Hi, our dealers keep getting asked by hospitals, hotels and factory stores for a self-driving transport robot that carries goods on a lifting deck and also tows a roll cage. I'd like us to build both, about 2,000 sets a year, at a middle price. Dealers set it up and repair it themselves, so it has to come apart with ordinary tools. It arrives by van, so keep robot and cage together under 165 kg.

The deck takes 300 kg, mostly stacks of 400 x 300 mm crates, and raises that by 60 mm. People load it by hand, so the lowered deck should be no higher than 270 mm. The robot drives at 1.2 m/s and runs six hours loaded on one charge. Without the cage it has to pass a 600 mm aisle, turn on the spot in a 1.1 m corridor, climb a 20 mm step and cross a 35 mm gap. Someone standing next to it must be able to read what it's doing, stop it and roll it aside, and still see over it, so 1.5 m tall at most. The cage carries 200 kg, holds goods in to at least 1.2 m above its floor and goes through a 1.2 m door. The robot couples to it unaided, the coupling holds a 1 kN pull, and staff can part the two without tools or power. It's for dry indoor use, 0 to 40 °C, under ISO 3691-4 for driverless trucks.

In house we have sheet metal, welding, machining, coating and electronics assembly. Our regular suppliers do castings, forgings, mouldings, rubber, extrusions, gears, springs and printed parts.

**Design reasoning**

**Grip on an uneven floor**

The turning circle settles the layout. With the two drive wheels at mid-length, the furthest corner, the screen's, swings at about 460 mm, so the robot turns in 0.92 m. With the axle at the rear casters, 296 mm further back, the circle would be 1.5 m, and the corridor is 1.1 m.

Two wheels and four casters on a rigid frame would lose grip on any hollow. Sprung wheels are the usual answer, but the spring force doesn't know the payload. I want about 1.2 kN on the tyres with 300 kg aboard. Springs set for that would lift the empty robot, which weighs 97 kg or 0.95 kN. So each drive wheel shares a rocker with its front caster, pivoted 190 mm ahead of the axle. Reckoned at the casters' swivel axes, a load at the tray's middle, 41 mm ahead of the axle, puts (296 + 41)/486 = 69% on the pivots, and 106/296 = 36% of that on the tyres. That is 730 N from 300 kg, or about 100 less when the casters trail. I estimate another 500 N from the empty robot and two light helper springs. At a friction of 0.6 the tyres pull 300 N empty and 740 N loaded.

When both front casters stand on a 20 mm step, trailing by 24 mm, the rockers turn 4.2° and the body pitches 1.6°. The 2.6° between them just uses up what the polyurethane stops allow.

A wheel with 615 N on it climbs the step on a lever of √(70² − 50²) = 49 mm, which takes 30 N m and, at the edge, a friction of 49/50 = 0.98. A 0.8 N m servo motor through a 20:1 planetary reducer gives 15 N m rated and 45 peak, which I hold to the reducer's 44, and 3,300 rpm makes 1.21 m/s on a 140 mm wheel. The reducer shouldn't carry the robot, so the axle runs in two 6205 bearings in its own aluminium carrier. The outer one sees 615 × 29/15 = 1.2 kN. Bought 75 mm twin casters drop 4.3 mm into a 35 mm gap, and a skid between their wheels ramps them onto the step.

**Lifting within 85 mm**

Between the frame's top plate and the deck there are 85 mm. An upright screw on a bevel gearbox needs about 56 for the box, 60 for the stroke and 36 for the nut, which would put the deck at 300 mm. It can't sink into the frame either, because rockers and battery fill it. So the screws lie flat. Four Tr16x4 screws push sliders on rails. Each slider works a 130 mm link, braced at its middle by links of half that length, so the deck pin rises straight.

The lift is weakest at the bottom, where the link rises 38 mm over a run of 124. A 1.27 N m motor, 25:1 reduction and an assumed efficiency of 0.3 give 4.6 kN there, against 3.2 kN for payload and deck. If the whole load sits over the front pair, each front corner carries 1.5 kN and its screw 5.0 kN. The long link then sees about 175 MPa. Lifts ask for 1.5 against yield and S235 would give 1.34, so it is S355, which gives 2.0. Sixty millimetres take 5 s. The thread angle of 5.2° only just locks at a friction of 0.1, so the motor has a brake too.

Rails, thrust blocks and gearboxes have to lie in one plane, which a welded frame doesn't offer. I mill an H-shaped bed 0.5 mm deep into the top plate after welding and ream 22 dowel holes in the same clamping. A shim behind each thrust bearing levels its corner.

**A cage that mustn't lift the tail**

A hitch on the frame would stick out over the rear bumper, right under the charging contacts, and be in the way at the dock. I put it on the deck, as a unit on four M8 bolts. A vee stops the drawbar's round nose, and a motor drops a 16 mm pin through the eye into a seat below. At 1 kN, with the eye midway between seat and bush, the pin sees 29 MPa. At full lift the deck's two guide rods would see 81 MPa if they took the whole pull alone.

A drawbar sloping down to the cage's floor frame would lie at 33°, and a braking cage pushing with 200 N would take 130 N off the robot's tail. So the cage has a gooseneck that brings the hinge up to the eye's height, 261 mm. The hinge pin has a knob and an R-clip, which is the release by hand.

The cage is a 30 mm square-tube frame with 22 x 2.5 mm hoops. Someone leaning with 300 N at 1.3 m puts 260 MPa into two legs standing alone. That is too much for S235, so the hoops are S355. The rear casters are rigid, so the cage follows.

Toward the robot the goods would need a strap, so a gate closes the cage there. A swinging one would hit the gooseneck, so this one lifts off. It has four rails of 20 mm square tube and five wires, weighs 5 kg, and drops with 10 mm pins into eyes on the front legs. Someone pushing with 300 N on the middle of a rail puts about 115 MPa into it, which S235 stands.

**Making 2,000 a year**

That number pays for injection moulds and an extrusion die but not for stamping dies. Frame, rockers, hood and brackets are laser-cut, folded and welded steel. The deck is 6 mm aluminium, because steel would add about 10 kg. The mast is an aluminium extrusion, which also hides the head's harness. Skirt and head are moulded PC-ABS. Over 20 K and the moulding scatter the long panels move about 1 mm against the steel, so their seams are 1.2 mm and most of their screws stand in slots.

**Power and stopping**

The pack holds 25.6 V × 30 Ah = 768 Wh and slides out by hand behind a locked door. Two safety scanners look out under the deck from opposite corners. They, the bumpers, the safety edges and the stop buttons end on a bought safety controller that cuts the torque and drops the brakes without the control board. Cables to the rockers and the deck hang in slack loops.

The brakes hold 16 N m a wheel, 457 N in all. With 300 kg aboard that is 1.2 m/s² and a stop in 0.6 m. With a full cage as well it is 0.7 m/s² and 1.0 m, so the scanners' fields are set for the longer stop, with or without a cage. Both count from when the brakes bite: each 0.1 s that scanner, controller and brakes take to respond adds 0.12 m, and that time has still to be worked out and added to the fields.

**Building and servicing it**

The frame is welded, machined and coated. Then come the floor electronics, rockers, boards, lift, covers, mast, deck and tow unit. With the deck raised and the bumper off, two cover screws and the lower skirt screws free an end panel with its lamps. The deck's rear screws lie under the tow unit, so that comes off first.

**Check against the brief**

- Payload and 60 mm lift: met by calculation; the efficiency is to be tested.
- Deck height: met, 237 mm on the mat. Crates: met, 416 mm between the rails.
- Speed: met, 1.21 m/s.
- Six hours: not shown yet; it allows 128 W on average. Computer, display, speaker, light ring, cameras, scanners and safety controller are rated at 50 W together, which leaves 78 W for driving, brakes, lamps and the rest. Their draw has to be worked out, then tested; if it is more, the pack must grow.
- Aisle: met, 500 mm wide. Turning: met, 0.92 m. Height: met, 1,350 mm.
- 20 mm step: to be tested. Both front casters together ask for about 780 N and the tyres give 740 at most, so it needs a short run-up. From a standstill it fails, at the wheels too, so the control backs off and takes one. A narrow raised sill also drives the rocker onto its stop. The run-up's speed, and the shock on casters, rockers and stops, must be settled by calculation before release.
- 35 mm gap: met by geometry, to be tested under load.
- Reading and stopping it: met, with a screen and a stop button on the head. Rolling it aside: missed with a flat battery or a stop button pressed, since a key switch at the rear opens the brakes electrically; a flat pack must be swapped first. The motors need brakes with a hand release, on a sprung lever at the handlebar that also cuts the torque. Their room has still to be worked out, as the two motors end 5 mm apart, and so has the way from the lever down to them.
- Cage: 200 kg met, 88 kg a caster on three, of the 100 allowed, and about 85 MPa in each side tube under an even load. Holding goods in: met, to 1.36 m on three sides and to 1.2 m at the gate. Width met, 1,018 mm.
- Coupling unaided: to be tested. 1 kN: met. Parting by hand: met.
- Mass: 161 kg summed over the drawn pieces, and about 2 kg for cables and paint. That makes 163 kg, to be weighed.
- 0 to 40 °C: seams met, electronics to be tested. ISO 3691-4: to be assessed.
- Ordinary tools: met for all that is screwed; pressed bushes and bearings need a press. As spares, hubs are sold with bearings and axle fitted, the lift's links with bushes and pins, and thrust bearings in their blocks; the other bushes can be drawn in with a bolt.
- Price: not costed.

Some weak spots remain. A 300 kg load with its centre 300 mm above the deck must be centred at least 100 mm behind the tray's front, or a hard stop tips the body forward onto its stops. So does a pull of about 110 N on the handlebar of an empty robot, by estimate. An evenly filled stack of crates, 300 mm deep and against the front bar, is centred 150 mm behind it, which is enough for a centre up to 300 + 50 × 9.81/1.2 = 709 mm above the deck. For other goods the front bar needs a printed label, which isn't in the model yet, to give the limit: the centre of 300 kg lies at least 100 mm behind the bar when it is 300 mm above the deck, and 150 mm when it is 700 mm. Against the pull, ballast is no cure: a kilogram at the tail adds 9.81 × 540/1,045 = 5 N, and about 2 kg are left. What pull the robot must stand, and what then holds its front up, has still to be worked out. The model below has neither this nor the brakes' hand lever, and both hold up its release. With an empty deck it tows a full cage on level floors only, so the control plans such trips without slopes. The loaded cage has no skids and needs a ramp at a 20 mm step. Its gate faces the robot, so it is loaded uncoupled.

design.py (build123d, millimetres) builds the pieces and their assembly, and ends with product, the parts list, where each made piece names the folder of its shop programs. Its other words: bodies: what moves as one, the first standing still; joins: how the copies of a body hold; joints: a tree, each at 0 in the pose drawn; stops: copies that meet at the end of a range; loops: pins that close a linkage; couples: gears, screws, belts and cables; rolls: how it runs on the floor; springs: their two ends; cables: drawn only; order: each copy with the way it comes from, and how far; show: about six seconds of the product at work; along: threaded on before the wire is fixed; carries: the load of its use; yearly: how many are made in a year; spec: the ratings, loads, sizes and flows of such a product; drives: what moves each axis; tools: tool points with their payload. Part 1 of 6:

FILE: design.py
"""Mast-type transport robot for 300 kg, with deck lift, tow unit and roll cage.

z is up, the robot drives toward -y, its left side is +x, and the origin lies on the floor between the drive wheels.
"""
from functools import cache
from math import asin, atan2, copysign, cos, degrees, hypot, radians, sin, sqrt, tan

from build123d import *


# Skirt, bands and bumpers
HALF_W, HALF_L, CORNER, CORNER_R = 243, 383, 80, 45
SKIRT_Z, BEVEL_Z, COVER_Z, WALL = 25, 145, 165, 3
SEAM_Y, SEAM, COVER_INSET = 292, 0.4, 22.5
FLOAT = 1.2  # seams and slots of the long mouldings, from their middles: 0.15 % of scatter in shrinkage and 20 K against the steel frame ask for 1.0
BAND_Z, BAND_H, BAND_T, BAND_Y = 111.5, 63, 2, 262
FASCIA_X = HALF_W - (HALF_L - BAND_Y) + FLOAT - SEAM
DOTS, DOT_PITCH, DOT = (5, 4), 12, 8
LAMP_W, LAMP_H, LAMP_DEPTH, LAMP_SCREW_X = 68, 50, 9, 29
BUMPER_T, BUMPER_H, BUMPER_Y, BUMPER_DRAFT = 7, 27, 190, 1
EAR_W, EAR_T, EAR_HOLE, EAR_END, EAR_SIDE = 16, 2, 7, (20, -364), (222, -226)  # the bumper's four ears, and their screws under the floor
ARCH = [(80, 20), (80, 105), (40, 151)]
STOP_Y, STOP_Z, STOP_SINK, BUTTON_HOLE = 224, 100, 10, 22.4
DOOR_Y, DOOR_Z, DOOR_W, DOOR_H, DOOR_T = 162, 101, 118, 78, 2.5
CONTACT_Z, CONTACT_W, CONTACT_H, CONTACT_T = (122, 95), 66, 10, 2
FITTING_X, FITTING_Z = 78, 121
DOCK_X, DOCK_D, DOCK_L = 47, 6, 15  # the dock sensor, beside the upper contact
EYE_W, EYE_H, EYE_Z = 72, 12, 155  # the depth camera's slot
LOW_SCREW_Z, LOW_END_X, LOW_SIDE_Y = 40, 40, 222  # behind the bumpers
HIGH_SCREW_Z, HIGH_END_X, HIGH_SIDE_Y = 127, 106, 274  # under the bands

# Top cover and waist
WAIST_X, WAIST_FRONT, WAIST_REAR, WAIST_Z, THIN = 171, -278, 258, 207, 2.5
WAIST_CORNERS = (42, 30)
SCANNER_X, SCANNER_Y, SCANNER_D, SCANNER_TOP = 160, 308, 52, 202
COVER_SCREWS, BRACKET_SCREWS = ([(sx * x, sy * y) for sx in (1, -1) for sy in (1, -1)] for x, y in ((198, 125), (HIGH_END_X, 335)))
FOOT_W, FOOT_SCREWS = 156, [(sx * 68, z) for sx in (1, -1) for z in (174, 196)]

# Deck
DECK_X, DECK_Y, DECK_CORNER, DECK_Z, DECK_T, RIM_Z, RIM_T = 242, 382, 84, 235, 6, 210, 3
NOTCH_X, NOTCH_Y = 86, -287
EDGE_W, EDGE_Z, EDGE_END = 14, 205, -280  # safety edges along the notch: they hang 5 below the rim, and so meet a finger before any metal does
RAIL, RAIL_WALL, RAIL_X, RAIL_FRONT, RAIL_REAR, RAIL_R, RAIL_SEAM_X = 20, 2, 218, -276, 225, 55, 155
RAIL_SCREWS = [(sx * x, y) for sx in (1, -1) for x, y in ((RAIL_X, -170), (RAIL_X, 130), (110, RAIL_FRONT))]
SHROUD_X, SHROUD_FRONT, SHROUD_REAR, SHROUD_Z, SHROUD_T = 163, -270, 249, 153, 1.5

# Mast and head
MAST_Y, MAST_W, MAST_D, MAST_R, MAST_BACK, MAST_TOP = -329, 162, 90, 38, 38, 1165
MAST_PORTS = [(sx * 64, sy * 21) for sx in (1, -1) for sy in (1, -1)]
SEAT_X, SEAT_TAIL_X, SEAT_TAIL_Y, SEAT_TAIL_Z, SEAT_WAY = 84, 58, -198, 228, 32
SEAT_BOLTS = [(sx * 38, y) for sx in (1, -1) for y in (-260, -214)]
CAMERA_Z, HATCH_Z, HATCH_W, HATCH_H, HATCH_T = 795, 800, 84, 84, 1.5
HATCH_SCREWS = [(sx * (HATCH_W / 2 - 7), sz * (HATCH_H / 2 - 7)) for sx in (1, -1) for sz in (1, -1)]
BAR_Z, BAR_D, BAR_SPAN, BAR_SCREW_X, GRIP_D, GRIP_L = 1115, 24, 456, 26, 32, 132
HEAD_TOP, RING_TOP, CAP_TOP = 1315, 1328, 1333
ARM_Z, ARM_D, ARM_X = 1237, 46, 122
HEAD_ARCH_Z, HEAD_SCREWS = 1272, [(-36, 1177), (0, 1177), (36, 1177)]
SPEAKER_Z = 1214
SCREEN_W, SCREEN_H, SCREEN_TILT, SCREEN_Y, SCREEN_Z, GLASS_T = 252, 165, 20, -417, 1240, 2
NECK_Y, NECK_SCREWS = -376, [(sx * 26, z) for sx in (1, -1) for z in (1203, 1255)]
CHIN_W, CHIN_Y, CHIN_Z, CHIN_EAR_T, CHIN_SCREWS = 72, (-79, -62), (-21, -9), 1.5, [(sx * 43, -69) for sx in (1, -1)]  # the floor camera, in the screen's coordinates
CAP_STOP_X, CAP_CAMERA_X, CAP_SCREWS = 43, -36, [(4, 10), (4, -24)]

# Drive wheels
TRACK, WHEEL_D, WHEEL_W, TYRE_T = 440, 140, 40, 8
AXLE_Z = WHEEL_D / 2
CAP_D, CAP_H, CAP_SCREW_R, CAP_SCREW_COUNT = 132, 7.5, 55, 6
RIM_GROOVE, RIM_GROOVE_IN, RIM_POCKET, RIM_POCKETS = (5, 3), 6, (6, 4), 12  # width and depth of the keys that the tyre is moulded into

# Casters
CASTER_X, CASTER_Y, CASTER_H, CASTER_D, CASTER_TRAIL = 137, 296, 100, 75, 24

# Tow unit
HOOD_X, HOOD_FRONT, HOOD_TOP, HOOD_T, HOOD_R = 130, 186, 413, 1.5, 14
HOOD_BACK = [(324, 236), (335, 302), (384, 326), (371, HOOD_TOP - HOOD_R - HOOD_T)]  # it stays inside the rear bumper
HOOD_SCREWS = [(y, 252) for y in (250, 302)]
TOW_T, TOW_REAR, PIN_Y = 8, DECK_Y, 350

# Roll cage
CAGE_Y, CAGE_L, CAGE_W, CAGE_Z, CAGE_TUBE, CAGE_SHEET = 1184, 1174, 1018, 103, 30, 1.2
CAGE_FLOOR = CAGE_Z + CAGE_TUBE + CAGE_SHEET
CAGE_CROSS = (-480, -160, 160, 480)
HOOP_D, HOOP_WALL, HOOP_R, HOOP_TOP, BACK_HOOP_W = 22, 2.5, 95, 1506, 908
LEG_HOLE = HOOP_D + 0.25  # the legs are welded to both walls of the frame
SIDE_X, SIDE_Y = (CAGE_W - CAGE_TUBE) / 2, (CAGE_L - CAGE_TUBE) / 2
STRAP_H, STRAP_T, STRAP_Z = 20, 4, (470, 820, 1170)
WIRE_D, SIDE_WIRES, BACK_WIRES, WIRE_PITCH = 6, 6, 4, 178
LABEL_W, LABEL_H, LABEL_T = 186, 312, 1.2
GATE_Z, GATE_WALL, GATE_WIRES, GATE_PIN_D, GATE_EYE = (180, 570, 960, 1350), 1.5, 5, 10, (12, 24, 20)  # the gate's rails, and the bore, outside and height of the eyes they stand on
CART_CASTER_X, CART_CASTER_Y, CART_CASTER_D, CART_PAD_T = 436, 524, 82, 8
RIGID_BOLTS = [(sx * 52, sy * 38) for sx in (1, -1) for sy in (1, -1)]  # the rear pair doesn't swivel, so that the cage follows the robot
LINK_PLATE, LINK_PLATE_Z = (60, 80, 3), (388, 898, 1285)
CORNER_PLATE, CORNER_PLATE_AT = (110, 100, 2), (415, 502)

# Frame
FLOOR_Z, FLOOR_T, PLATE_T, TOP_Z, TOP_T = 25, 3, 4, 144, 6
FLOOR_TOP, TOP_UNDER = FLOOR_Z + FLOOR_T, TOP_Z - TOP_T
RIB_X, RIB_END, WALL_Y, INNER_X, CHEEK_X, CHEEK_Y, CHEEK_T = 56, 366, 216, 108, 203, (-210, -130), 6
CHEEK_BOLTS, CHEEK_END, SHIM_T = [(220, y) for y in (-198, -146)], 229, 1
OUTRIGGER_Y, WELL_L = -156, 120
TAB_W, SHELF_X, SHELF_END = 18, 190, 330
BATTERY_W, BATTERY_H, BATTERY_Z, BATTERY_X, BAY_END_X, BAY_MOUTH_X = 104, 68, 67, (-170, 190), -196, 224
KEY_Y, LATCH_X, LATCH_Y, LATCH_STROKE, TONGUE_T = 22, 207, 32, 5, 8
BAY_FRONT = 2 * DOOR_Y - WALL_Y
SOCKET_X, SOCKET_T, SOCKET_R, SOCKET_Y = 72, 8, 10, (WAIST_FRONT + 2, -196)
SLEEVE_D, SLEEVE_L, BUSH_D, BUSH_L, BUSH_FLANGE, PIN_D = 32, 87, 20, 18, 1.8, 16

# Rockers and drives
PIVOT_Y, ROCKER_X, ROCKER_T, ROCKER_TOP, PAD_T, SHELF_T = -190, 180, 8, 119, 6, 8  # the body stands on the pivots and the rear casters
BUFFER_D, BUFFER_H, NOSE_BUFFER_Y = 20, 10, -303
FACING = 0.5  # off each side of the rocker where the drive is clamped, so that the plate's own tolerance doesn't count
DRIVE_SEAT_T, DRIVE_X = ROCKER_T - 2 * FACING, ROCKER_X + FACING
WHEEL_TRAVEL = TOP_UNDER - BUFFER_H - ROCKER_TOP  # each way
WHEEL_LEVER, NOSE_LEVER = (abs(y - PIVOT_Y) + BUFFER_D / 2 - 3 for y in (0, NOSE_BUFFER_Y))  # to where the rocker meets each buffer
NOSE_TOP = round(TOP_UNDER - BUFFER_H - WHEEL_TRAVEL * NOSE_LEVER / WHEEL_LEVER, 1)
CASTER_BOLT_X, CASTER_BOLT_Y = 38, 22
SPRING_X, SPRING_Y, SPRING_Z, SPRING_D, SPRING_WIRE, SPRING_FREE, SPRING_COILS, SEAT_T = 160, -70, 78, 26, 4, 61, 7, 3
SPRING_L = TOP_UNDER - SPRING_Z - 2 * SEAT_T
CARRIER_D, CARRIER_FLANGE, CARRIER_BOLT_R, HUB_BOLT_R = 62, 90, 38, 23
BEARING_Z, BEARING_W, WEB_T = 3, 15, 6  # two bearings 6205, 25 x 52 x 15
WHEEL_IN, WHEEL_OUT = (TRACK - WHEEL_W) / 2 - DRIVE_X, (TRACK + WHEEL_W) / 2 - DRIVE_X
REDUCER_L, MOTOR_L, LIFT_MOTOR_L, BRAKE_L, ENCODER_L, MOTOR_BOLT_R = 70, 66, 85, 26, 16, 35  # 60 mm servo flange: pilot 50, bolt circle 70
GEAR_RATIO, MOTOR_NM, MOTOR_RPM = 20, 0.8, 3300

# Lift
BED_X, BED_END, BED_BAR, BED_R, BED_Z = (78, 151), 226, 31, 10, TOP_Z - 0.5  # the lift's bed: an H that is milled into the welded frame
DOWEL_D, DOWEL_L, DOWEL_SEAT, DOWEL_HOLE = 4, 10, 3.99, 4.02
LIFT_X, LIFT_Y, LIFT_Z, LIFT_REACH, STROKE = 113, 20, BED_Z + 32, 180, 60
LINK_L, LINK_RISE, LINK_T, LINK_R, LINK_PIN, LINK_BUSH, LINK_SPIGOT = 130, 38, 4, 12, 8, 10, 6.5
JOURNAL, BUSH_BORE = LINK_PIN - 0.02, LINK_PIN + 0.02  # f7, in a wrapped bush that closes to 7.99 .. 8.055 in its H7 seat
LINK_RUN, LINK_RUN_UP = (sqrt(LINK_L ** 2 - rise ** 2) for rise in (LINK_RISE, LINK_RISE + STROKE))
SLIDER_Y, SLIDER_TRAVEL = LIFT_REACH - LINK_RUN, LINK_RUN - LINK_RUN_UP
GUIDE_RAIL_W, CARRIAGE_W, CARRIAGE_L, SWITCH_W, SWITCH_GAP, SWITCH_SPOT = 42, 60, 55.5, 12, 1.5, 14  # a switch senses sideways, SWITCH_SPOT from its screw
SLIDER_W, SLIDER_L, BLOCK_IN, BLOCK_OUT, BLOCK_FOOT, LUG_L = 54, 30, 12, 20, 34, 36
PIN_SEAT = 6  # each link's shoulder screw stands so deep in a bored seat, which takes its bending
SCREW_LEAD, LIFT_RATIO, LIFT_MOTOR_NM, LIFT_NECK = 4, 25, 1.27, 75
GUIDES = [(side * 50, 70) for side in (1, -1)]
DECK_SCREWS = [(sx * LIFT_X, LIFT_Y + sy * LIFT_REACH + dy) for sy in (-1, 1) for sx in (1, -1) for dy in (-10, 10)]
ACCESSORY_HOLES = [(side * 185, y) for side in (1, -1) for y in (-120, 90)]

# Tow latch and drawbar
TOW_BOLTS = [(side * x, y) for side in (1, -1) for x, y in ((70, 200), (104, 334))]
TOW_POSTS, TOW_WAY, TOW_WAY_D = [(side * 62, 336) for side in (1, -1)], (-50, 230), 16.2
PIN_STROKE, BRIDGE_Z, BRIDGE_Y, TOW_MOTOR_Y, YOKE_T, TOW_LEAD = 42, 316, (214, 316), 298, 6, 1.5
PIN_SLEEVE_D, PIN_SLEEVE_L, YOKE_Z = 28, 46, 348  # the pin's two bushes span as much as the lead screw stands beside it
EYE_SEAT_Z, DRAWBAR_T, DRAWBAR_W, SHANK_W = 257, 8, 52, 36
HITCH_Z = EYE_SEAT_Z + DRAWBAR_T / 2  # of the eye and of the hinge: a level drawbar can't lift the robot's tail when the cage pushes
HINGE_Y, HINGE_X, NECK_T, NECK_W, NECK_DEPTH = 570, 30, 6, 52, 40
VEE_ANGLE, VEE_X, VEE_R, VEE_TOP, VEE_PLAY = 60, 72, 12, 285, 1
BEAM_X, SENSOR_W, SENSOR_H, SENSOR_SCREWS = 19, 20, 10, [(14, side * 6) for side in (1, -1)]  # the eye's sensor looks down on the middle of its ring
REST_Y, REST_T, REST_H, REST_GAP = 530, 8, 25, 0.1

# Electrics
BOARD_T, STANDOFF_L = 1.6, 10
STRIP_END, STRIP_H, STRIP_T, STRIP_TRAVEL, STRIP_LEAD_Z = 10, 20, 3, 1, 31
SAFETY_Y, SAFETY_W, SAFETY_L, SAFETY_H = -292, 84, 120, 46
POWER_Y, POWER_W, POWER_L = -106, 110, 100
CONTROL_Y, CONTROL_W, CONTROL_L = -68, 116, 58
TRAY_X, TRAY_Y, TRAY_T, COMPUTER_Y = 72, (-182, -34), 4, -140
SPINE_X, SPINE_T, SPACER_L = 44, 4, 75
SPINE_FACE = MAST_BACK - THIN - SPINE_T

SIDES = (1, -1)
X, Y, Z = Vector(1, 0, 0), Vector(0, 1, 0), Vector(0, 0, 1)
CUT, KEEP = Mode.SUBTRACT, Mode.INTERSECT
CLEAR = {3: 3.4, 4: 4.5, 5: 5.5, 6: 6.6, 8: 9}
CLINCH = {4: (5.4, 7.9, 2), 8: (10.5, 12.7, 5.5)}  # self-clinching nuts: hole, body, height
PITCH = {3: 0.5, 4: 0.7, 5: 0.8, 6: 1, 8: 1.25, 12: 1.75}


# ---------------------------------------------------------------- sketch and feature helpers

def outline(points):
    """A closed polygon; a third number rounds that corner."""
    corners, edges = [], []
    for before, here, after in zip(points[-1:] + points[:-1], points, points[1:] + points[:1]):
        at = Vector(*here[:2])
        if len(here) == 2 or not here[2]:
            corners.append((at,))
            continue
        u, v = (Vector(*before[:2]) - at).normalized(), (Vector(*after[:2]) - at).normalized()
        half, r = radians(u.get_angle(v)) / 2, here[2]
        corners.append((at + u * (r / tan(half)), at + (u + v).normalized() * (r / sin(half) - r), at + v * (r / tan(half))))
    for here, after in zip(corners, corners[1:] + corners[:1]):
        if len(here) == 3:
            edges.append(Edge.make_three_point_arc(*here))
        if (after[0] - here[-1]).length > 1e-6:
            edges.append(Edge.make_line(here[-1], after[0]))
    return Face(Wire(edges))


def mirrored(half):
    """The points of a right half, followed by their mirror images."""
    return list(half) + [(-p[0], *p[1:]) for p in reversed(half) if p[0]]


def strip(points, t, r):
    """The section of a folded sheet: one face runs through the points, the metal lies t to its left, r is the inside radius."""
    spots = [Vector(*p) for p in points]
    lefts = [Z.cross((b - a).normalized()) for a, b in zip(spots, spots[1:])]
    near, far = [], []
    for spot, a, b in zip(spots, lefts[:1] + lefts, lefts + lefts[-1:]):
        turn, other = a.cross(b).Z, spot + (a + b) * (t / (1 + a.dot(b)))
        radii = (0, 0) if abs(turn) < 1e-9 else (r + t, r) if turn > 0 else (r, r + t)
        near.append((spot.X, spot.Y, radii[0]))
        far.append((other.X, other.Y, radii[1]))
    return outline(near + far[::-1])


def aim(point, way, across=None):
    """A place whose z axis points along way."""
    return Location(Plane(point, x_dir=across, z_dir=way))


def ring(r, count, first=0):
    """Points on a bolt circle."""
    return [(r * cos(radians(first + 360 * k / count)), r * sin(radians(first + 360 * k / count))) for k in range(count)]


def grid(x, y):
    """The four points (+-x, +-y)."""
    return [(sx * x, sy * y) for sx in SIDES for sy in SIDES]


def prism(face, start, end, plane=Plane.XY, mode=Mode.ADD, taper=0):
    """Extrudes a sketch between two offsets of a plane."""
    face = face if face.normal_at().Z * (end - start) > 0 else -face
    extrude(plane.offset(start) * face, abs(end - start), taper=taper, mode=mode)


def block(x0, x1, y0, y1, z0, z1, mode=Mode.ADD):
    with Locations(((x0 + x1) / 2, (y0 + y1) / 2, (z0 + z1) / 2)):
        Box(abs(x1 - x0), abs(y1 - y0), abs(z1 - z0), mode=mode)


def rounds(d, points, start, end, plane=Plane.XY, mode=Mode.ADD, d_end=None):
    """Cylinders, or cones that end at d_end, on points of a plane and between two of its offsets."""
    places = [Plane(plane.from_local_coords((*p, start)), z_dir=plane.z_dir * (end - start)) for p in points]
    add([Solid.make_cone(d / 2, d_end / 2, abs(end - start), at) if d_end else Solid.make_cylinder(d / 2, abs(end - start), at) for at in places], mode=mode)


def holes(d, points, start, end, plane=Plane.XY, d_end=None):
    rounds(d, points, start, end, plane, CUT, d_end)


def sunk(m, points, start, end, plane=Plane.XY):
    """Clearance holes, countersunk at start for ISO 10642 heads."""
    holes(CLEAR[m], points, start, end, plane)
    holes(2.24 * m + 0.1, points, start, start + (1 if end > start else -1) * (2.24 * m + 0.1 - CLEAR[m]) / 2, plane, CLEAR[m])


def sunk_slots(m, points, start, end, plane):
    """The same, drawn out by FLOAT each way along the plane's x."""
    head, way = 2.24 * m + 0.1, 1 if end > start else -1
    for d, depth, taper in ((head, way * (head - CLEAR[m]) / 2, 45), (CLEAR[m], end - start, 0)):
        for x, y in points:
            prism(box_outline(x - d / 2 - FLOAT, x + d / 2 + FLOAT, y - d / 2, y + d / 2, d / 2), start, start + depth, plane, CUT, taper)


def tapped(m, points, start, end, plane=Plane.XY):
    """Blind threads from start to end, with the core hole three pitches deeper."""
    way, core = (1 if end > start else -1), round(m - PITCH[m] + 0.01, 1)
    floor = end + way * 3 * PITCH[m]
    holes(m, points, start, end, plane)
    holes(core, points, end, floor, plane)
    holes(core, points, floor, floor + way * 0.3 * core, plane, 0.01)


def turned(profile, mode=Mode.ADD):
    """Revolves a section of (radius, z) points about the z axis."""
    revolve(Plane.XZ * outline(profile), Axis.Z, mode=mode)


def box_outline(x0, x1, y0, y1, r=0):
    return outline([(x0, y0, r), (x1, y0, r), (x1, y1, r), (x0, y1, r)])


def tab(root, out, rise, width, t, height):
    """A tab that leaves a plate's edge at root, on the face away from the fold, and turns up toward rise; inside radius t."""
    section = strip([(-3, 0), (2 * t, 0), (2 * t, height)], t, t)
    prism(section, -width / 2, width / 2, Plane(root, x_dir=out, z_dir=out.cross(rise)))


FRONT = Plane(origin=(0, 0, 0), x_dir=X, z_dir=-Y)  # sketch in x and z; offsets run toward the front
SIDE = Plane.YZ  # sketch in y and z; offsets run toward the left


# ---------------------------------------------------------------- skirt and covers

def plan(inset=0, w=HALF_W, l=HALF_L, corner=CORNER):
    """The body's outline from above: a rectangle with chamfered, rounded corners."""
    w, l, c, r = w - inset, l - inset, corner - inset * (2 - sqrt(2)), CORNER_R - inset
    return outline(mirrored([(w - c, -l, r), (w, c - l, r), (w, l - c, r), (w - c, l, r)]))


@cache
def skirt_body(inset=0, past=0):
    """All that lies inside the skirt's outer face, or inset from it."""
    knee = BEVEL_Z - inset * tan(radians(22.5))
    with BuildPart() as part:
        prism(plan(inset), SKIRT_Z - past, knee)
        prism(plan(inset), knee, COVER_Z + past, taper=45)
    return part.part


def band_zone(inset, grow):
    """The two end zones of the skirt that the dark bands cover, outside inset."""
    with BuildPart() as part:
        for side in SIDES:
            block(-300, 300, side * (BAND_Y - grow), side * 400, BAND_Z - BAND_H / 2 - grow, BAND_Z + BAND_H / 2 + grow)
        prism(plan(inset), 0, COVER_Z, mode=CUT)
    return part.part


@cache
def skirt_shell():
    """The skirt before it is parted into four panels: the wall steps in behind the bands."""
    with BuildPart() as part:
        add(skirt_body())
        add(skirt_body(WALL, 1) - band_zone(WALL + BAND_T, WALL), mode=CUT)
        add(band_zone(BAND_T, 0), mode=CUT)
        prism(plan(COVER_INSET), BEVEL_Z, COVER_Z + 1, mode=CUT)
    return part.part


def end_panel():
    """What the front and the rear panel share, drawn at the front."""
    lamp_x, wide = HALF_W - CORNER / 2 - 3.5 * sqrt(2) / 2, (LAMP_W + 5) / sqrt(2)
    with BuildPart() as part:
        add(skirt_shell())
        block(-300, 300, -400, -SEAM_Y - FLOAT / 2, 0, 200, KEEP)
        for side in SIDES:
            window = box_outline(side * lamp_x - wide / 2, side * lamp_x + wide / 2, BAND_Z - LAMP_H / 2 - 1, BAND_Z + LAMP_H / 2 + 1, 1)
            prism(window, SEAM_Y, HALF_L + 1, FRONT, CUT)
        sunk(4, [(side * LOW_END_X, LOW_SCREW_Z) for side in SIDES], HALF_L, HALF_L - WALL, FRONT)
        prism(box_outline(-2.5, 2.5, SKIRT_Z - 5, STRIP_LEAD_Z + 2.5, 2), HALF_L + 1, HALF_L - WALL - 1, FRONT, CUT)  # the bumper's lead is laid in from below
        sunk_slots(4, [(side * HIGH_END_X, HIGH_SCREW_Z) for side in SIDES], HALF_L - BAND_T, HALF_L - BAND_T - WALL, FRONT)
    return part.part


@cache
def make_front_panel():
    with BuildPart() as part:
        add(end_panel())
        prism(box_outline(-EYE_W / 2, EYE_W / 2, EYE_Z - EYE_H / 2, EYE_Z + EYE_H / 2, 4), HALF_L - 30, HALF_L, FRONT, CUT)
    return part.part


@cache
def make_rear_panel():
    with BuildPart() as part:
        add(end_panel())
        holes(BUTTON_HOLE, [(side * FITTING_X, FITTING_Z) for side in SIDES], HALF_L, HALF_L - 10, FRONT)
        holes(DOCK_D + 0.1, [(-DOCK_X, CONTACT_Z[0])], HALF_L, HALF_L - 10, FRONT)
        for z in CONTACT_Z:
            for side in SIDES:
                block(side * (CONTACT_W / 2 - 5), side * (CONTACT_W / 2 + 0.3), -HALF_L, 10 - HALF_L, z - CONTACT_H / 2 - 0.3, z + CONTACT_H / 2 + 0.3, CUT)
    return part.part


@cache
def make_right_panel():
    """The right panel, drawn on the left: turned half round in the product, it has its stop button at the rear. Two ribs in the top plate's wheel well fix its middle; its screws stand in slots."""
    rib = WELL_L / 2 - 0.1
    with BuildPart() as part:
        add(skirt_shell())
        block(100, 300, FLOAT / 2 - SEAM_Y, SEAM_Y - FLOAT / 2, 0, 200, KEEP)
        prism(outline(mirrored([ARCH[0], (*ARCH[1], 10), (*ARCH[2], 10)])), 200, HALF_W + 1, SIDE, CUT)
        rounds(55, [(-STOP_Y, STOP_Z)], HALF_W - 1, HALF_W - STOP_SINK - WALL, SIDE, d_end=47)
        holes(50, [(-STOP_Y, STOP_Z)], HALF_W, HALF_W - STOP_SINK, SIDE, 43)
        holes(BUTTON_HOLE, [(-STOP_Y, STOP_Z)], HALF_W, HALF_W - 20, SIDE)
        for side in SIDES:
            prism(box_outline(side * (rib - 2), side * rib, TOP_UNDER - 4, TOP_Z + 2), HALF_W - 2, HALF_W - 19, SIDE, taper=0.6)
        sunk_slots(4, [(side * LOW_SIDE_Y, LOW_SCREW_Z) for side in SIDES], HALF_W, HALF_W - WALL, SIDE)
        sunk_slots(4, [(side * HIGH_SIDE_Y, HIGH_SCREW_Z) for side in SIDES], HALF_W - BAND_T, HALF_W - BAND_T - WALL, SIDE)
    return part.part


def door_outline(grow, y=DOOR_Y, z=DOOR_Z):
    return box_outline(y - DOOR_W / 2 - grow, y + DOOR_W / 2 + grow, z - DOOR_H / 2 - grow, z + DOOR_H / 2 + grow, 6 + grow)


@cache
def make_left_panel():
    with BuildPart() as part:
        add(make_right_panel())
        prism(door_outline(WALL), HALF_W - 2 * DOOR_T, HALF_W - 1, SIDE)
        prism(door_outline(0), HALF_W - DOOR_T, HALF_W + 1, SIDE, CUT)
        prism(door_outline(-4), HALF_W - 10, HALF_W, SIDE, CUT)
    return part.part


@cache
def make_battery_door():
    with BuildPart() as part:
        prism(door_outline(-SEAM, 0, 0), -DOOR_T, 0)
        with BuildSketch():  # double-D hole of a 12 mm cam lock
            Circle(6.1)
            Rectangle(10.7, 13, mode=KEEP)
        extrude(amount=-DOOR_T, mode=CUT)
    return part.part


def lamp_dots(size):
    with BuildSketch() as sketch:
        with GridLocations(DOT_PITCH, DOT_PITCH, *DOTS):
            RectangleRounded(size, size, size / 4)
    return sketch.sketch


def lamp_cover_line(inset=0, longer=0):
    """The band round one corner, seen from above; y points into the robot."""
    half, leg = CORNER / sqrt(2) - inset * tan(radians(22.5)), (HALF_L - CORNER - BAND_Y - FLOAT + longer) / sqrt(2)
    return [(-half - leg, inset + leg), (-half, inset), (half, inset), (half + leg, inset + leg)]


@cache
def make_lamp_cover():
    with BuildPart() as part:
        prism(strip(lamp_cover_line(), BAND_T, CORNER_R - BAND_T), SEAM - BAND_H / 2, BAND_H / 2 - SEAM)
        extrude(FRONT * lamp_dots(DOT + 0.3), -BAND_T, mode=CUT)
    return part.part


@cache
def make_lamp_lens():
    """A plate of twenty light guides that stand in the cover's windows, with two bosses for the board."""
    bosses = [(side * LAMP_SCREW_X, 0) for side in SIDES]
    with BuildPart() as part:
        prism(box_outline(-LAMP_W / 2, LAMP_W / 2, -LAMP_H / 2, LAMP_H / 2, 3), -BAND_T - 2, -BAND_T)
        extrude(lamp_dots(DOT), -BAND_T)
        rounds(5.6, bosses, -BAND_T - 2, -LAMP_DEPTH, d_end=5.2)
        holes(1.75, bosses, -LAMP_DEPTH, -BAND_T - 1.2, d_end=1.6)
    return part.part


def fascia():
    return box_outline(-FASCIA_X, FASCIA_X, SEAM - BAND_H / 2, BAND_H / 2 - SEAM, 0.5)


@cache
def make_front_fascia():
    with BuildPart() as part:
        prism(fascia(), 0, BAND_T)
    return part.part


@cache
def make_rear_fascia():
    with BuildPart() as part:
        with BuildSketch():
            add(fascia())
            with Locations(*[(0, z - BAND_Z) for z in CONTACT_Z]):
                RectangleRounded(CONTACT_W + 1, CONTACT_H + 1, 0.5, mode=CUT)
            with Locations(*[(side * FITTING_X, FITTING_Z - BAND_Z) for side in SIDES]):
                Circle(15, mode=CUT)
            with Locations((-DOCK_X, CONTACT_Z[0] - BAND_Z)):
                Circle(DOCK_D / 2 + SEAM, mode=CUT)
        extrude(amount=BAND_T)
    return part.part


EAR_SCREWS = [(side * x, y) for x, y in (EAR_END, EAR_SIDE) for side in SIDES]


@cache
def make_bumper():
    """Drawn at the front: a free skin whose whole face bears on the switch ribbon alone. Its rim stands the ribbon's travel off the skirt."""
    top, room, half = SKIRT_Z + BUMPER_H, SKIRT_Z + STRIP_H + 2, EAR_W / 2
    with BuildPart() as hollow:
        prism(plan(-STRIP_T), SKIRT_Z, room)
        prism(plan(-STRIP_T), room, room + STRIP_T, taper=45)
    with BuildPart() as part:
        prism(plan(-BUMPER_T), SKIRT_Z, top - 3, taper=BUMPER_DRAFT)
        prism(plan((BUMPER_H - 3) * tan(radians(BUMPER_DRAFT)) - BUMPER_T), top - 3, top, taper=45)
        prism(plan(-STRIP_TRAVEL), 0, top + 1, mode=CUT)
        prism(outline([(-400, 0), (-BUMPER_Y, 0), (-BUMPER_Y, top - 8), (-BUMPER_Y - 9, top + 1), (-400, top + 1)]), -300, 300, SIDE, KEEP)
        add(hollow.part, mode=CUT)
        for side in SIDES:
            (x, y), face = EAR_END, -HALF_L - BUMPER_T
            prism(outline([(side * x - half, face), (side * x + half, face), (side * x + half, y + half, half), (side * x - half, y + half, half)]), SKIRT_Z - EAR_T, SKIRT_Z)
            (x, y), face = EAR_SIDE, side * (HALF_W + BUMPER_T)
            prism(outline([(face, y - half), (face, y + half), (side * (x - half), y + half, half), (side * (x - half), y - half, half)]), SKIRT_Z - EAR_T, SKIRT_Z)
        holes(EAR_HOLE, EAR_SCREWS, SKIRT_Z - EAR_T, SKIRT_Z)
    return part.part


def waist(inset=0):
    x, (a, b) = WAIST_X - inset, (c - inset * (2 - sqrt(2)) for c in WAIST_CORNERS)
    front, rear, r = WAIST_FRONT + inset, WAIST_REAR - inset, 20 - inset
    return outline(mirrored([(x - a, front, r), (x, front + a, r), (x, rear - b, r), (x - b, rear, r)]))


CUPS = [(COVER_SCREWS, TOP_Z), (BRACKET_SCREWS, TOP_Z + PLATE_T)]
CUP_D, HAT_D, HAT_FLANGE, HAT_T = 15, 6, 11, 0.8  # the cups, and the flanged sleeves in them that the screws clamp
SCANNERS = [(side * SCANNER_X, side * SCANNER_Y) for side in SIDES]


@cache
def make_top_cover():
    """The flat ring over the skirt and the waist that rises from it; sunk cups take its screws, in slots that point to its middle, from which it grows."""
    under, slot = COVER_Z - WALL, HAT_D + 0.2
    with BuildPart() as part:
        prism(plan(COVER_INSET + FLOAT), under, COVER_Z)
        prism(waist(), COVER_Z, WAIST_Z, taper=1)
        prism(waist(THIN), under, WAIST_Z + 1, mode=CUT, taper=1)
        prism(outline(mirrored([(FOOT_W / 2 + 0.4, COVER_Z), (FOOT_W / 2 + 1.6, WAIST_Z + 1)])), -WAIST_FRONT - 6, 1 - WAIST_FRONT, FRONT, CUT)
        block(-FOOT_W / 2 + 2, FOOT_W / 2 - 2, SOCKET_Y[0] - FLOAT, WAIST_FRONT + 6, under, COVER_Z, CUT)
        for points, foot in CUPS:
            rounds(CUP_D + 4.5, points, under, foot, d_end=CUP_D + 3.5)
            holes(CUP_D, points, COVER_Z, foot + THIN, d_end=CUP_D - 1)
            with BuildSketch(Plane.XY.offset(foot)):
                with Locations(*[Location((x, y), degrees(atan2(y, x))) for x, y in points]):
                    SlotOverall(slot + 2 * FLOAT, slot)
            extrude(amount=THIN, mode=CUT)
        holes(SCANNER_D + 4, SCANNERS, under, COVER_Z)
    return part.part


@cache
def make_foot_cover():
    with BuildPart() as part:
        prism(box_outline(-FOOT_W / 2, FOOT_W / 2, COVER_Z + 0.5, RIM_Z - 0.5, 2), 0, 2)
        holes(CLEAR[4], FOOT_SCREWS, 0, 2)
    return part.part


# ---------------------------------------------------------------- deck

DECK_UNDER = DECK_Z - DECK_T


@cache
def make_deck_plate():
    with BuildPart() as part:
        prism(plan(0, DECK_X, DECK_Y, DECK_CORNER), 0, DECK_T)
        prism(box_outline(-NOTCH_X, NOTCH_X, -400, NOTCH_Y, 3), 0, DECK_T, mode=CUT)
        sunk(6, DECK_SCREWS + GUIDES, DECK_T, 0)
        holes(CLEAR[4], RAIL_SCREWS, 0, DECK_T)
        holes(CLINCH[8][0], TOW_BOLTS + ACCESSORY_HOLES, 0, DECK_T)
        holes(TOW_WAY_D, [TOW_WAY], 0, DECK_T)
    return part.part


RIM_LINE = [(NOTCH_X + EDGE_W + 0.5, -DECK_Y), (DECK_X - DECK_CORNER, -DECK_Y), (DECK_X, DECK_CORNER - DECK_Y), (DECK_X, DECK_Y - DECK_CORNER), (DECK_X - DECK_CORNER, DECK_Y)]


@cache
def make_deck_rim():
    with BuildPart() as part:
        prism(strip(mirrored(RIM_LINE), RIM_T, CORNER_R - RIM_T), 0, DECK_UNDER - RIM_Z)
    return part.part


@cache
def make_shroud():
    """One half of the finger guard that hangs from the deck, inside the waist; with the deck raised it leaves a gap of 6."""
    line = [(SOCKET_X + 4, SHROUD_FRONT), (SHROUD_X - 38, SHROUD_FRONT), (SHROUD_X, SHROUD_FRONT + 38), (SHROUD_X, SHROUD_REAR - 28), (SHROUD_X - 28, SHROUD_REAR), (0.2, SHROUD_REAR)]
    with BuildPart() as part:
        prism(strip(line, SHROUD_T, 2), (SHROUD_Z - DECK_UNDER) / 2, (DECK_UNDER - SHROUD_Z) / 2)
    return part.part


RAIL_LINE = [(HOOD_X + 1, RAIL_REAR), (RAIL_X, RAIL_REAR), (RAIL_X, RAIL_FRONT), (RAIL_SEAM_X + SEAM, RAIL_FRONT)]


@cache
def make_tray_rail():
    """Square tube, bent round the tray's left side."""
    with BuildPart() as part:
        with BuildLine() as line:
            FilletPolyline(*[(x, y, RAIL / 2) for x, y in RAIL_LINE], radius=RAIL_R)
        with BuildSketch(Plane((*RAIL_LINE[0], RAIL / 2), z_dir=X)):
            RectangleRounded(RAIL, RAIL, RAIL_WALL + 0.5)
            RectangleRounded(RAIL - 2 * RAIL_WALL, RAIL - 2 * RAIL_WALL, 0.5, mode=CUT)
        sweep(path=line.wire())
        holes(6, RAIL_SCREWS[:2], 0, RAIL_WALL)  # for M4 rivet nuts
    return part.part


@cache
def make_right_tray_rail():
    with BuildPart() as part:
        add(make_tray_rail())
        mirror(about=Plane.YZ, mode=Mode.REPLACE)
    return part.part


@cache
def make_tray_bar():
    """Closes the tray behind the mast, between the two rails."""
    with BuildPart() as part:
        with BuildSketch(SIDE):
            with Locations((RAIL_FRONT, RAIL / 2)):
                RectangleRounded(RAIL, RAIL, RAIL_WALL + 0.5)
                RectangleRounded(RAIL - 2 * RAIL_WALL, RAIL - 2 * RAIL_WALL, 0.5, mode=CUT)
        extrude(amount=RAIL_SEAM_X - SEAM, both=True)
        holes(6, RAIL_SCREWS[2::3], 0, RAIL_WALL)
    return part.part


@cache
def make_deck_mat():
    x, r = RAIL_X - RAIL / 2 - 1, RAIL_R - RAIL / 2 - 1
    with BuildPart() as part:
        prism(outline(mirrored([(x, RAIL_FRONT + RAIL / 2 + 1, r), (x, RAIL_REAR - RAIL / 2 - 1, r), (HOOD_X + 2, RAIL_REAR - RAIL / 2 - 1, 2), (HOOD_X + 2, HOOD_FRONT - 2, 2)])), 0, 2)
    return part.part


# ---------------------------------------------------------------- mast and head

def oval(inset=0):
    """The head's section: round ends and crowned faces."""
    a, b, r = MAST_W / 2 - MAST_R, MAST_D / 2 - inset, MAST_R - inset
    crown = (a * a + b * b - r * r) / (2 * (b - r))
    lean = asin(a / (crown - r))
    x, y = a + r * sin(lean), r * cos(lean)
    arcs = [((x, -y), (a + r, 0), (x, y)), ((x, y), (0, b), (-x, y)), ((-x, y), (-a - r, 0), (-x, -y)), ((-x, -y), (0, -b), (x, -y))]
    return Face(Wire([Edge.make_three_point_arc(*arc) for arc in arcs]))


def mast_section(port=6.8):
    """The extrusion: the oval with a flat back and four screw ports."""
    with BuildSketch() as room:
        add(oval(THIN))
        add(box_outline(-100, 100, MAST_BACK - THIN, 100), mode=CUT)
        for x, y in MAST_PORTS:
            SlotCenterPoint((x + copysign(5, x), y + copysign(5, y)), (x, y), 14, mode=CUT)
        fillet([v for v in room.vertices() if 34 < hypot(abs(v.X) - MAST_W / 2 + MAST_R, v.Y) and abs(v.X) > 55 and abs(v.Y) > 10], 1.5)
    with BuildSketch() as sketch:
        add(oval())
        add(box_outline(-100, 100, MAST_BACK, 100), mode=CUT)
        add(room.sketch, mode=CUT)
        with Locations(*MAST_PORTS):
            Circle(port / 2, mode=CUT)
    return sketch.face()


MAST_L = MAST_TOP - DECK_Z
BAR_SCREWS = [(side * BAR_SCREW_X, BAR_Z) for side in SIDES]
SPINE_SCREWS = [(0, MAST_TOP - 12), (0, BAR_Z - 26)]


@cache
def make_mast():
    with BuildPart() as part:
        prism(mast_section(), 0, MAST_L)
        holes(8, MAST_PORTS, 0, 22)
        for side in SIDES:
            holes(BAR_D + 0.25, [(0, BAR_Z - DECK_Z)], side * (MAST_W / 2 - 10), side * MAST_W / 2, SIDE)
        holes(12, [(0, CAMERA_Z - DECK_Z)], MAST_D / 2 - 5, MAST_D / 2, FRONT)
        holes(CLEAR[5], [(x, z - DECK_Z) for x, z in BAR_SCREWS], -MAST_BACK, THIN - MAST_BACK, FRONT)
        holes(CLEAR[4], [(x, z - DECK_Z) for x, z in SPINE_SCREWS], -MAST_BACK, THIN - MAST_BACK, FRONT)
        holes(25, [(0, CAMERA_Z - DECK_Z)], -MAST_BACK, THIN - MAST_BACK, FRONT)  # to the camera's plug
        holes(3, [(x, HATCH_Z + z - DECK_Z) for x, z in HATCH_SCREWS], -MAST_BACK, THIN - MAST_BACK, FRONT)
    return part.part


@cache
def make_mast_cover():
    with BuildPart() as part:
        with BuildSketch():
            RectangleRounded(HATCH_W, HATCH_H, 8)
        extrude(amount=HATCH_T)
        holes(CLEAR[3], HATCH_SCREWS, 0, HATCH_T)
    return part.part


SEAT_STEP_Y, SEAT_WAY_END, SEAT_WAY_DEPTH, SEAT_SINK = NOTCH_Y - 2, -250, 10, 8.5


@cache
def make_mast_seat():
    """The collar that fills the deck's notch and carries the mast; its tail is bolted down under the deck."""
    ports = [(x, MAST_Y + y) for x, y in MAST_PORTS]
    with BuildPart() as part:
        prism(seat_outline(), RIM_Z, DECK_Z)
        block(-100, 100, SEAT_STEP_Y, 0, SEAT_TAIL_Z, DECK_Z, CUT)
        holes(SEAT_WAY, [(0, MAST_Y)], RIM_Z, DECK_Z)
        prism(box_outline(-SEAT_WAY / 2, SEAT_WAY / 2, MAST_Y - SEAT_WAY / 2, SEAT_WAY_END + SEAT_WAY / 2, SEAT_WAY / 2), RIM_Z, RIM_Z + SEAT_WAY_DEPTH, mode=CUT)
        holes(CLEAR[8], ports + SEAT_BOLTS, RIM_Z, DECK_Z)
        holes(14, ports, RIM_Z, RIM_Z + SEAT_SINK)
        holes(14, SEAT_BOLTS, SEAT_TAIL_Z - SEAT_SINK, DECK_Z)
    return part.part


def seat_outline():
    return outline(mirrored([(SEAT_X, -DECK_Y, 3), (SEAT_X, SEAT_STEP_Y + 6, 3), (SEAT_TAIL_X, SEAT_STEP_Y + 6, 10), (SEAT_TAIL_X, SEAT_TAIL_Y, 6)]))


BAR_L = BAR_SPAN - 8


@cache
def make_handlebar():
    with BuildPart() as part:
        rounds(BAR_D, [(0, 0)], -BAR_L / 2, BAR_L / 2, SIDE)
        tapped(5, [(x, 0) for x, z in BAR_SCREWS], -BAR_D / 2, 0, FRONT)
    return part.part


@cache
def make_grip():
    """Closed at z = 0, with a collar at its open end."""
    r, bore = GRIP_D / 2, BAR_D / 2 - 0.3
    with BuildPart() as part:
        turned([(0, 0), (r, 0, 4), (r, -GRIP_L + 6), (r + 1.5, -GRIP_L + 5, 1), (r + 1.5, -GRIP_L), (bore, -GRIP_L), (bore, -4), (0, -4)])
    return part.part


@cache
def head_body(inset=0, past=0):
    """The head about the mast's axis: the oval with two button arms; its back is flat under an arch."""
    with BuildPart() as part:
        prism(oval(inset), MAST_TOP + SEAM - past, HEAD_TOP + past)
        rounds(ARM_D - 2 * inset, [(0, ARM_Z)], inset - ARM_X, ARM_X - inset, SIDE)
        end = ARM_X - inset  # the arms' ends, the arch and the neck have draft
        prism(outline(mirrored([(end - 0.6, -60), (end, 0), (end - 0.6, 60)])), 1000, 1400, mode=KEEP)
        arch = outline(mirrored([(62 + inset, MAST_TOP - 20), (62 + inset, HEAD_ARCH_Z + inset, 48 + inset)]))
        prism(arch, inset - MAST_BACK, -MAST_D / 2 - 2, FRONT, CUT, taper=-3)
        prism(box_outline(inset - 45, 45 - inset, MAST_TOP + 5 + inset, HEAD_TOP - 21 - inset), 20, MAST_Y - NECK_Y - inset, FRONT, taper=2)
    return part.part


def head_shell(side):
    """The arms' end walls belong wholly to the front shell, so that the buttons' nuts are tightened before the back goes on."""
    with BuildPart() as part:
        add(head_body())
        add(head_body(THIN, 1), mode=CUT)
        block(-200, 200, 0, side * 100, 1000, 1400, KEEP)
        for hand in SIDES:
            start = ARM_X - THIN - SEAM * (side > 0)
            beyond = Solid.extrude(Pos(0, 0, 1000) * outline([(hand * start, 0), (hand * (start + 0.6), 60), (hand * 200, 60), (hand * 200, 0)]), Z * 400)
            add(beyond if side > 0 else beyond & head_body(), mode=CUT if side > 0 else Mode.ADD)
        if side < 0:
            holes(BUTTON_HOLE, [(0, ARM_Z)], -ARM_X, ARM_X, SIDE)
    return part.part


@cache
def make_head_front():
    with BuildPart() as part:
        add(head_shell(-1))
        rounds(9, NECK_SCREWS, MAST_Y - NECK_Y - THIN, SPACER_L - SPINE_FACE, FRONT)
        holes(CLEAR[4], NECK_SCREWS, 30, 60, FRONT)
        holes(NECK_WAY_D, [(0, NECK_WAY_Z)], 30, 60, FRONT)
    return part.part


@cache
def make_head_back():
    with BuildPart() as part:
        add(head_shell(1))
        holes(CLEAR[4], HEAD_SCREWS, -20, -60, FRONT)
        holes(7, [(52, HEAD_TOP - 24)], -20, -60, FRONT)  # microphone port
        with BuildSketch(FRONT.offset(-20)):  # speaker slots
            with Locations((0, SPEAKER_Z)), GridLocations(6, 0, 5, 1):
                SlotOverall(12, 2.5, rotation=90)
        extrude(amount=-40, mode=CUT)
    return part.part


SCREEN_AT = Location((0, SCREEN_Y, SCREEN_Z), (90 - SCREEN_TILT, 0, 0))  # z out of the glass, y up along it
NECK_WAY_Z, NECK_WAY_D = 1229, 20

@cache
def screen_body(inset=0):
    """The screen's housing behind the glass: rim, bevel and a neck that ends upright on the head."""
    w, h = SCREEN_W / 2 - inset, SCREEN_H / 2 - inset
    knee, back = -8 + 0.4 * inset, -17 + inset
    with BuildPart() as part:
        prism(box_outline(-w, w, -h, h, 12 - inset), -GLASS_T + bool(inset), knee, taper=1)
        loft([part.faces().sort_by(Axis.Z)[0], Plane.XY.offset(back) * box_outline(9 - w, w - 9, 9 - h, h - 9, 8 - inset)], ruled=True)
        loft([Plane.XY.offset(back) * box_outline(inset - 78, 78 - inset, inset - 66, 56 - inset, 20 - inset),
              Plane.XY.offset(-66 + inset) * box_outline(inset - 36, 36 - inset, inset - 34, 30 - inset, 12 - inset)], ruled=True)
        add(SCREEN_AT.inverse() * Solid.make_box(400, 100, 400, Plane((-200, NECK_Y - inset, 1000))), mode=CUT)
    return part.part


def on_screen(x, y, z):
    """A point of the product in the screen's own coordinates."""
    return (SCREEN_AT.inverse() * Pos(x, y, z)).position


@cache
def make_screen_housing():
    with BuildPart() as part:
        add(screen_body())
        add(screen_body(THIN), mode=CUT)
        for d, x, z in [(CLEAR[4], *at) for at in NECK_SCREWS] + [(NECK_WAY_D, 0, NECK_WAY_Z)]:
            at = on_screen(x, NECK_Y - THIN / 2, z)
            with BuildSketch(Plane.XY.offset(at.Z - 8)):
                with Locations((at.X, at.Y)):
                    SlotOverall(d + 1.2, d, rotation=90)
            extrude(amount=16, mode=CUT)
        block(-CHIN_W / 2 - SEAM, CHIN_W / 2 + SEAM, CHIN_Y[0] - SEAM, CHIN_Y[1] + SEAM, CHIN_Z[0] - SEAM, 0, CUT)  # the floor camera's window, and its bosses
        rounds(5.6, CHIN_SCREWS, -16, CHIN_Z[1] - CHIN_EAR_T, d_end=5.2)
        holes(1.75, CHIN_SCREWS, CHIN_Z[1] - CHIN_EAR_T, -16, d_end=1.6)
    return part.part


RING_FLOOR, RING_PLUG_X = HEAD_TOP + THIN, -60
CAP_HOLES = [(CAP_STOP_X, 0, 30), (CAP_CAMERA_X, 0, 26)]


@cache
def make_light_ring():
    """An opal tray between head and cap, lit by the board on its floor."""
    with BuildPart() as part:
        prism(oval(), HEAD_TOP, RING_FLOOR)
        prism(oval(), RING_FLOOR, RING_TOP, taper=1)
        prism(oval(THIN), RING_TOP, RING_FLOOR, mode=CUT, taper=1)
        holes(CLEAR[3], CAP_SCREWS, HEAD_TOP, RING_FLOOR)
        for x, y, d in CAP_HOLES + [(RING_PLUG_X, 0, 15)]:
            holes(d, [(x, y)], HEAD_TOP, RING_FLOOR)
    return part.part


@cache
def make_top_cap():
    under = CAP_TOP - THIN
    with BuildPart() as part:
        prism(oval(0.2), RING_TOP, CAP_TOP - 2, taper=2)
        prism(oval(0.31), CAP_TOP - 2, CAP_TOP, taper=45)
        prism(oval(THIN + 0.5), RING_TOP, under, mode=CUT, taper=10)
        rounds(7, CAP_SCREWS, under, RING_FLOOR + BOARD_T, d_end=6.4)
        holes(2.4, CAP_SCREWS, RING_FLOOR + BOARD_T, under, d_end=2.15)
        holes(BUTTON_HOLE, [(CAP_STOP_X, 0)], RING_TOP, CAP_TOP)
        holes(20.2, [(CAP_CAMERA_X, 0)], RING_TOP, CAP_TOP)
    return part.part


# ---------------------------------------------------------------- tow housing

HOOD_Z = HOOD_BACK[0][1]
HOOD_LEAN = degrees(atan2(HOOD_BACK[2][0] - HOOD_BACK[3][0], HOOD_BACK[3][1] - HOOD_BACK[2][1]))


@cache
def make_hood():
    with BuildPart() as part:
        prism(strip([(HOOD_X, HOOD_Z), (HOOD_X, HOOD_TOP), (-HOOD_X, HOOD_TOP), (-HOOD_X, HOOD_Z)], HOOD_T, HOOD_R), -HOOD_FRONT, -400, FRONT)
        side = [(HOOD_FRONT, HOOD_Z), (*HOOD_BACK[0], 3), (*HOOD_BACK[1], 8), (*HOOD_BACK[2], 4), HOOD_BACK[3], (HOOD_BACK[3][0], HOOD_TOP + 1), (HOOD_FRONT, HOOD_TOP + 1)]
        prism(outline(side), -HOOD_X - 1, HOOD_X + 1, SIDE, KEEP)
        holes(CLEAR[4], HOOD_SCREWS, -HOOD_X, HOOD_X, SIDE)
    return part.part


@cache
def make_hood_front():
    x = HOOD_X - HOOD_T
    with BuildPart() as part:
        prism(outline(mirrored([(x, HOOD_Z), (x, HOOD_TOP - HOOD_T, HOOD_R)])), 0, HOOD_T)
    return part.part


@cache
def make_hood_back():
    """The sloping back, from its lower edge up; the notch clears the latch's bridge."""
    x, high = HOOD_X - HOOD_T, (HOOD_TOP - HOOD_T - HOOD_BACK[2][1] - 2) / cos(radians(HOOD_LEAN))
    with BuildPart() as part:
        prism(outline(mirrored([(48, 14, 4), (54, 0), (x, 0), (x, high, HOOD_R + 0.5)])), 0, HOOD_T)
    return part.part


# ---------------------------------------------------------------- roll cage

def cage_tube(length, mitre):
    """Square tube along x; mitred, its long side is -y, and a side hoop's leg passes through each corner."""
    half = CAGE_TUBE / 2
    with BuildPart() as part:
        prism(box_outline(-half, half, -half, half, 3), -length / 2, length / 2, SIDE)
        prism(box_outline(1.5 - half, half - 1.5, 1.5 - half, half - 1.5, 1.5), -length / 2, length / 2, SIDE, CUT)
        if mitre:
            prism(outline(mirrored([(length / 2 + 1, -half - 1), (length / 2 - CAGE_TUBE - 1, half + 1)])), -CAGE_TUBE, CAGE_TUBE, mode=KEEP)
            holes(LEG_HOLE, [(side * (length / 2 - half), 0) for side in SIDES], -half, half)
    return part.part


@cache
def make_cage_side_tube():
    return cage_tube(CAGE_L, True)


@cache
def make_cage_end_tube():
    return cage_tube(CAGE_W, True)


@cache
def make_cage_cross_tube():
    return cage_tube(CAGE_W - 2 * CAGE_TUBE, False)


@cache
def make_cage_floor():
    """Notched at its corners, where the hoops stand on the frame's tubes."""
    x, y, room = CAGE_W / 2 - 3, CAGE_L / 2 - 3, HOOP_D / 2 + 4
    front, rear, side = SIDE_X - room, BACK_HOOP_W / 2 - room, SIDE_Y - room
    with BuildPart() as part:
        prism(outline(mirrored([(front, -y, 2), (front, -side, 8), (x, -side, 2), (x, side, 2), (rear, side, 8), (rear, y, 2)])), 0, CAGE_SHEET)
    return part.part


SIDE_HOOP_H, HOOP_H = HOOP_TOP - CAGE_Z, HOOP_TOP - CAGE_Z - CAGE_TUBE


def hoop(width, high):
    with BuildPart() as part:
        with BuildLine(Plane.XZ) as line:
            FilletPolyline((-width / 2, 0), (-width / 2, high), (width / 2, high), (width / 2, 0), radius=HOOP_R)
        with BuildSketch():
            with Locations((-width / 2, 0)):
                Circle(HOOP_D / 2)
                Circle(HOOP_D / 2 - HOOP_WALL, mode=CUT)
        sweep(path=line.wire())
    return part.part


@cache
def make_side_hoop():
    return hoop(2 * SIDE_Y, SIDE_HOOP_H)


@cache
def make_back_hoop():
    return hoop(BACK_HOOP_W, HOOP_H)


SIDE_STRAP_L, BACK_STRAP_L = CAGE_L - 8, CAGE_W - 2 * STRAP_T


def strap(length):
    with BuildPart() as part:
        Box(length, STRAP_T, STRAP_H)
    return part.part


@cache
def make_side_strap():
    return strap(SIDE_STRAP_L)


@cache
def make_back_strap():
    return strap(BACK_STRAP_L)


WIRE_OUT = (HOOP_D - WIRE_D) / 2  # the wires lie against the straps, outside the hoop's plane
WIRE_L = round(HOOP_TOP - CAGE_FLOOR - sqrt((HOOP_D / 2) ** 2 - (WIRE_OUT - WIRE_D / 2) ** 2), 1)


@cache
def make_cage_wire():
    with BuildPart() as part:
        rounds(WIRE_D, [(0, 0)], 0, WIRE_L)
    return part.part


@cache
def make_label_plate():
    with BuildPart() as part:
        with BuildSketch():
            RectangleRounded(LABEL_W, LABEL_H, 4)
        extrude(amount=LABEL_T)
    return part.part


GATE_X, GATE_L = SIDE_X - (HOOP_D + GATE_EYE[1]) / 2, 2 * SIDE_X - HOOP_D - 4


@cache
def make_gate_rail():
    """Square tube between the cage's front legs, with a pin through each end."""
    half, room = RAIL / 2, RAIL / 2 - GATE_WALL
    with BuildPart() as part:
        prism(box_outline(-half, half, -half, half, 2), -GATE_L / 2, GATE_L / 2, SIDE)
        prism(box_outline(-room, room, -room, room, 0.5), -GATE_L / 2, GATE_L / 2, SIDE, CUT)
        holes(GATE_PIN_D + 0.25, [(side * GATE_X, 0) for side in SIDES], -half, half)
    return part.part


@cache
def make_gate_pin():
    """Welded into a rail; z = 0 is the rail's middle."""
    r, low = GATE_PIN_D / 2, -RAIL / 2 - GATE_EYE[2]
    with BuildPart() as part:
        turned([(0, low), (r - 2, low), (r, low + 2), (r, RAIL / 2), (0, RAIL / 2)])
    return part.part
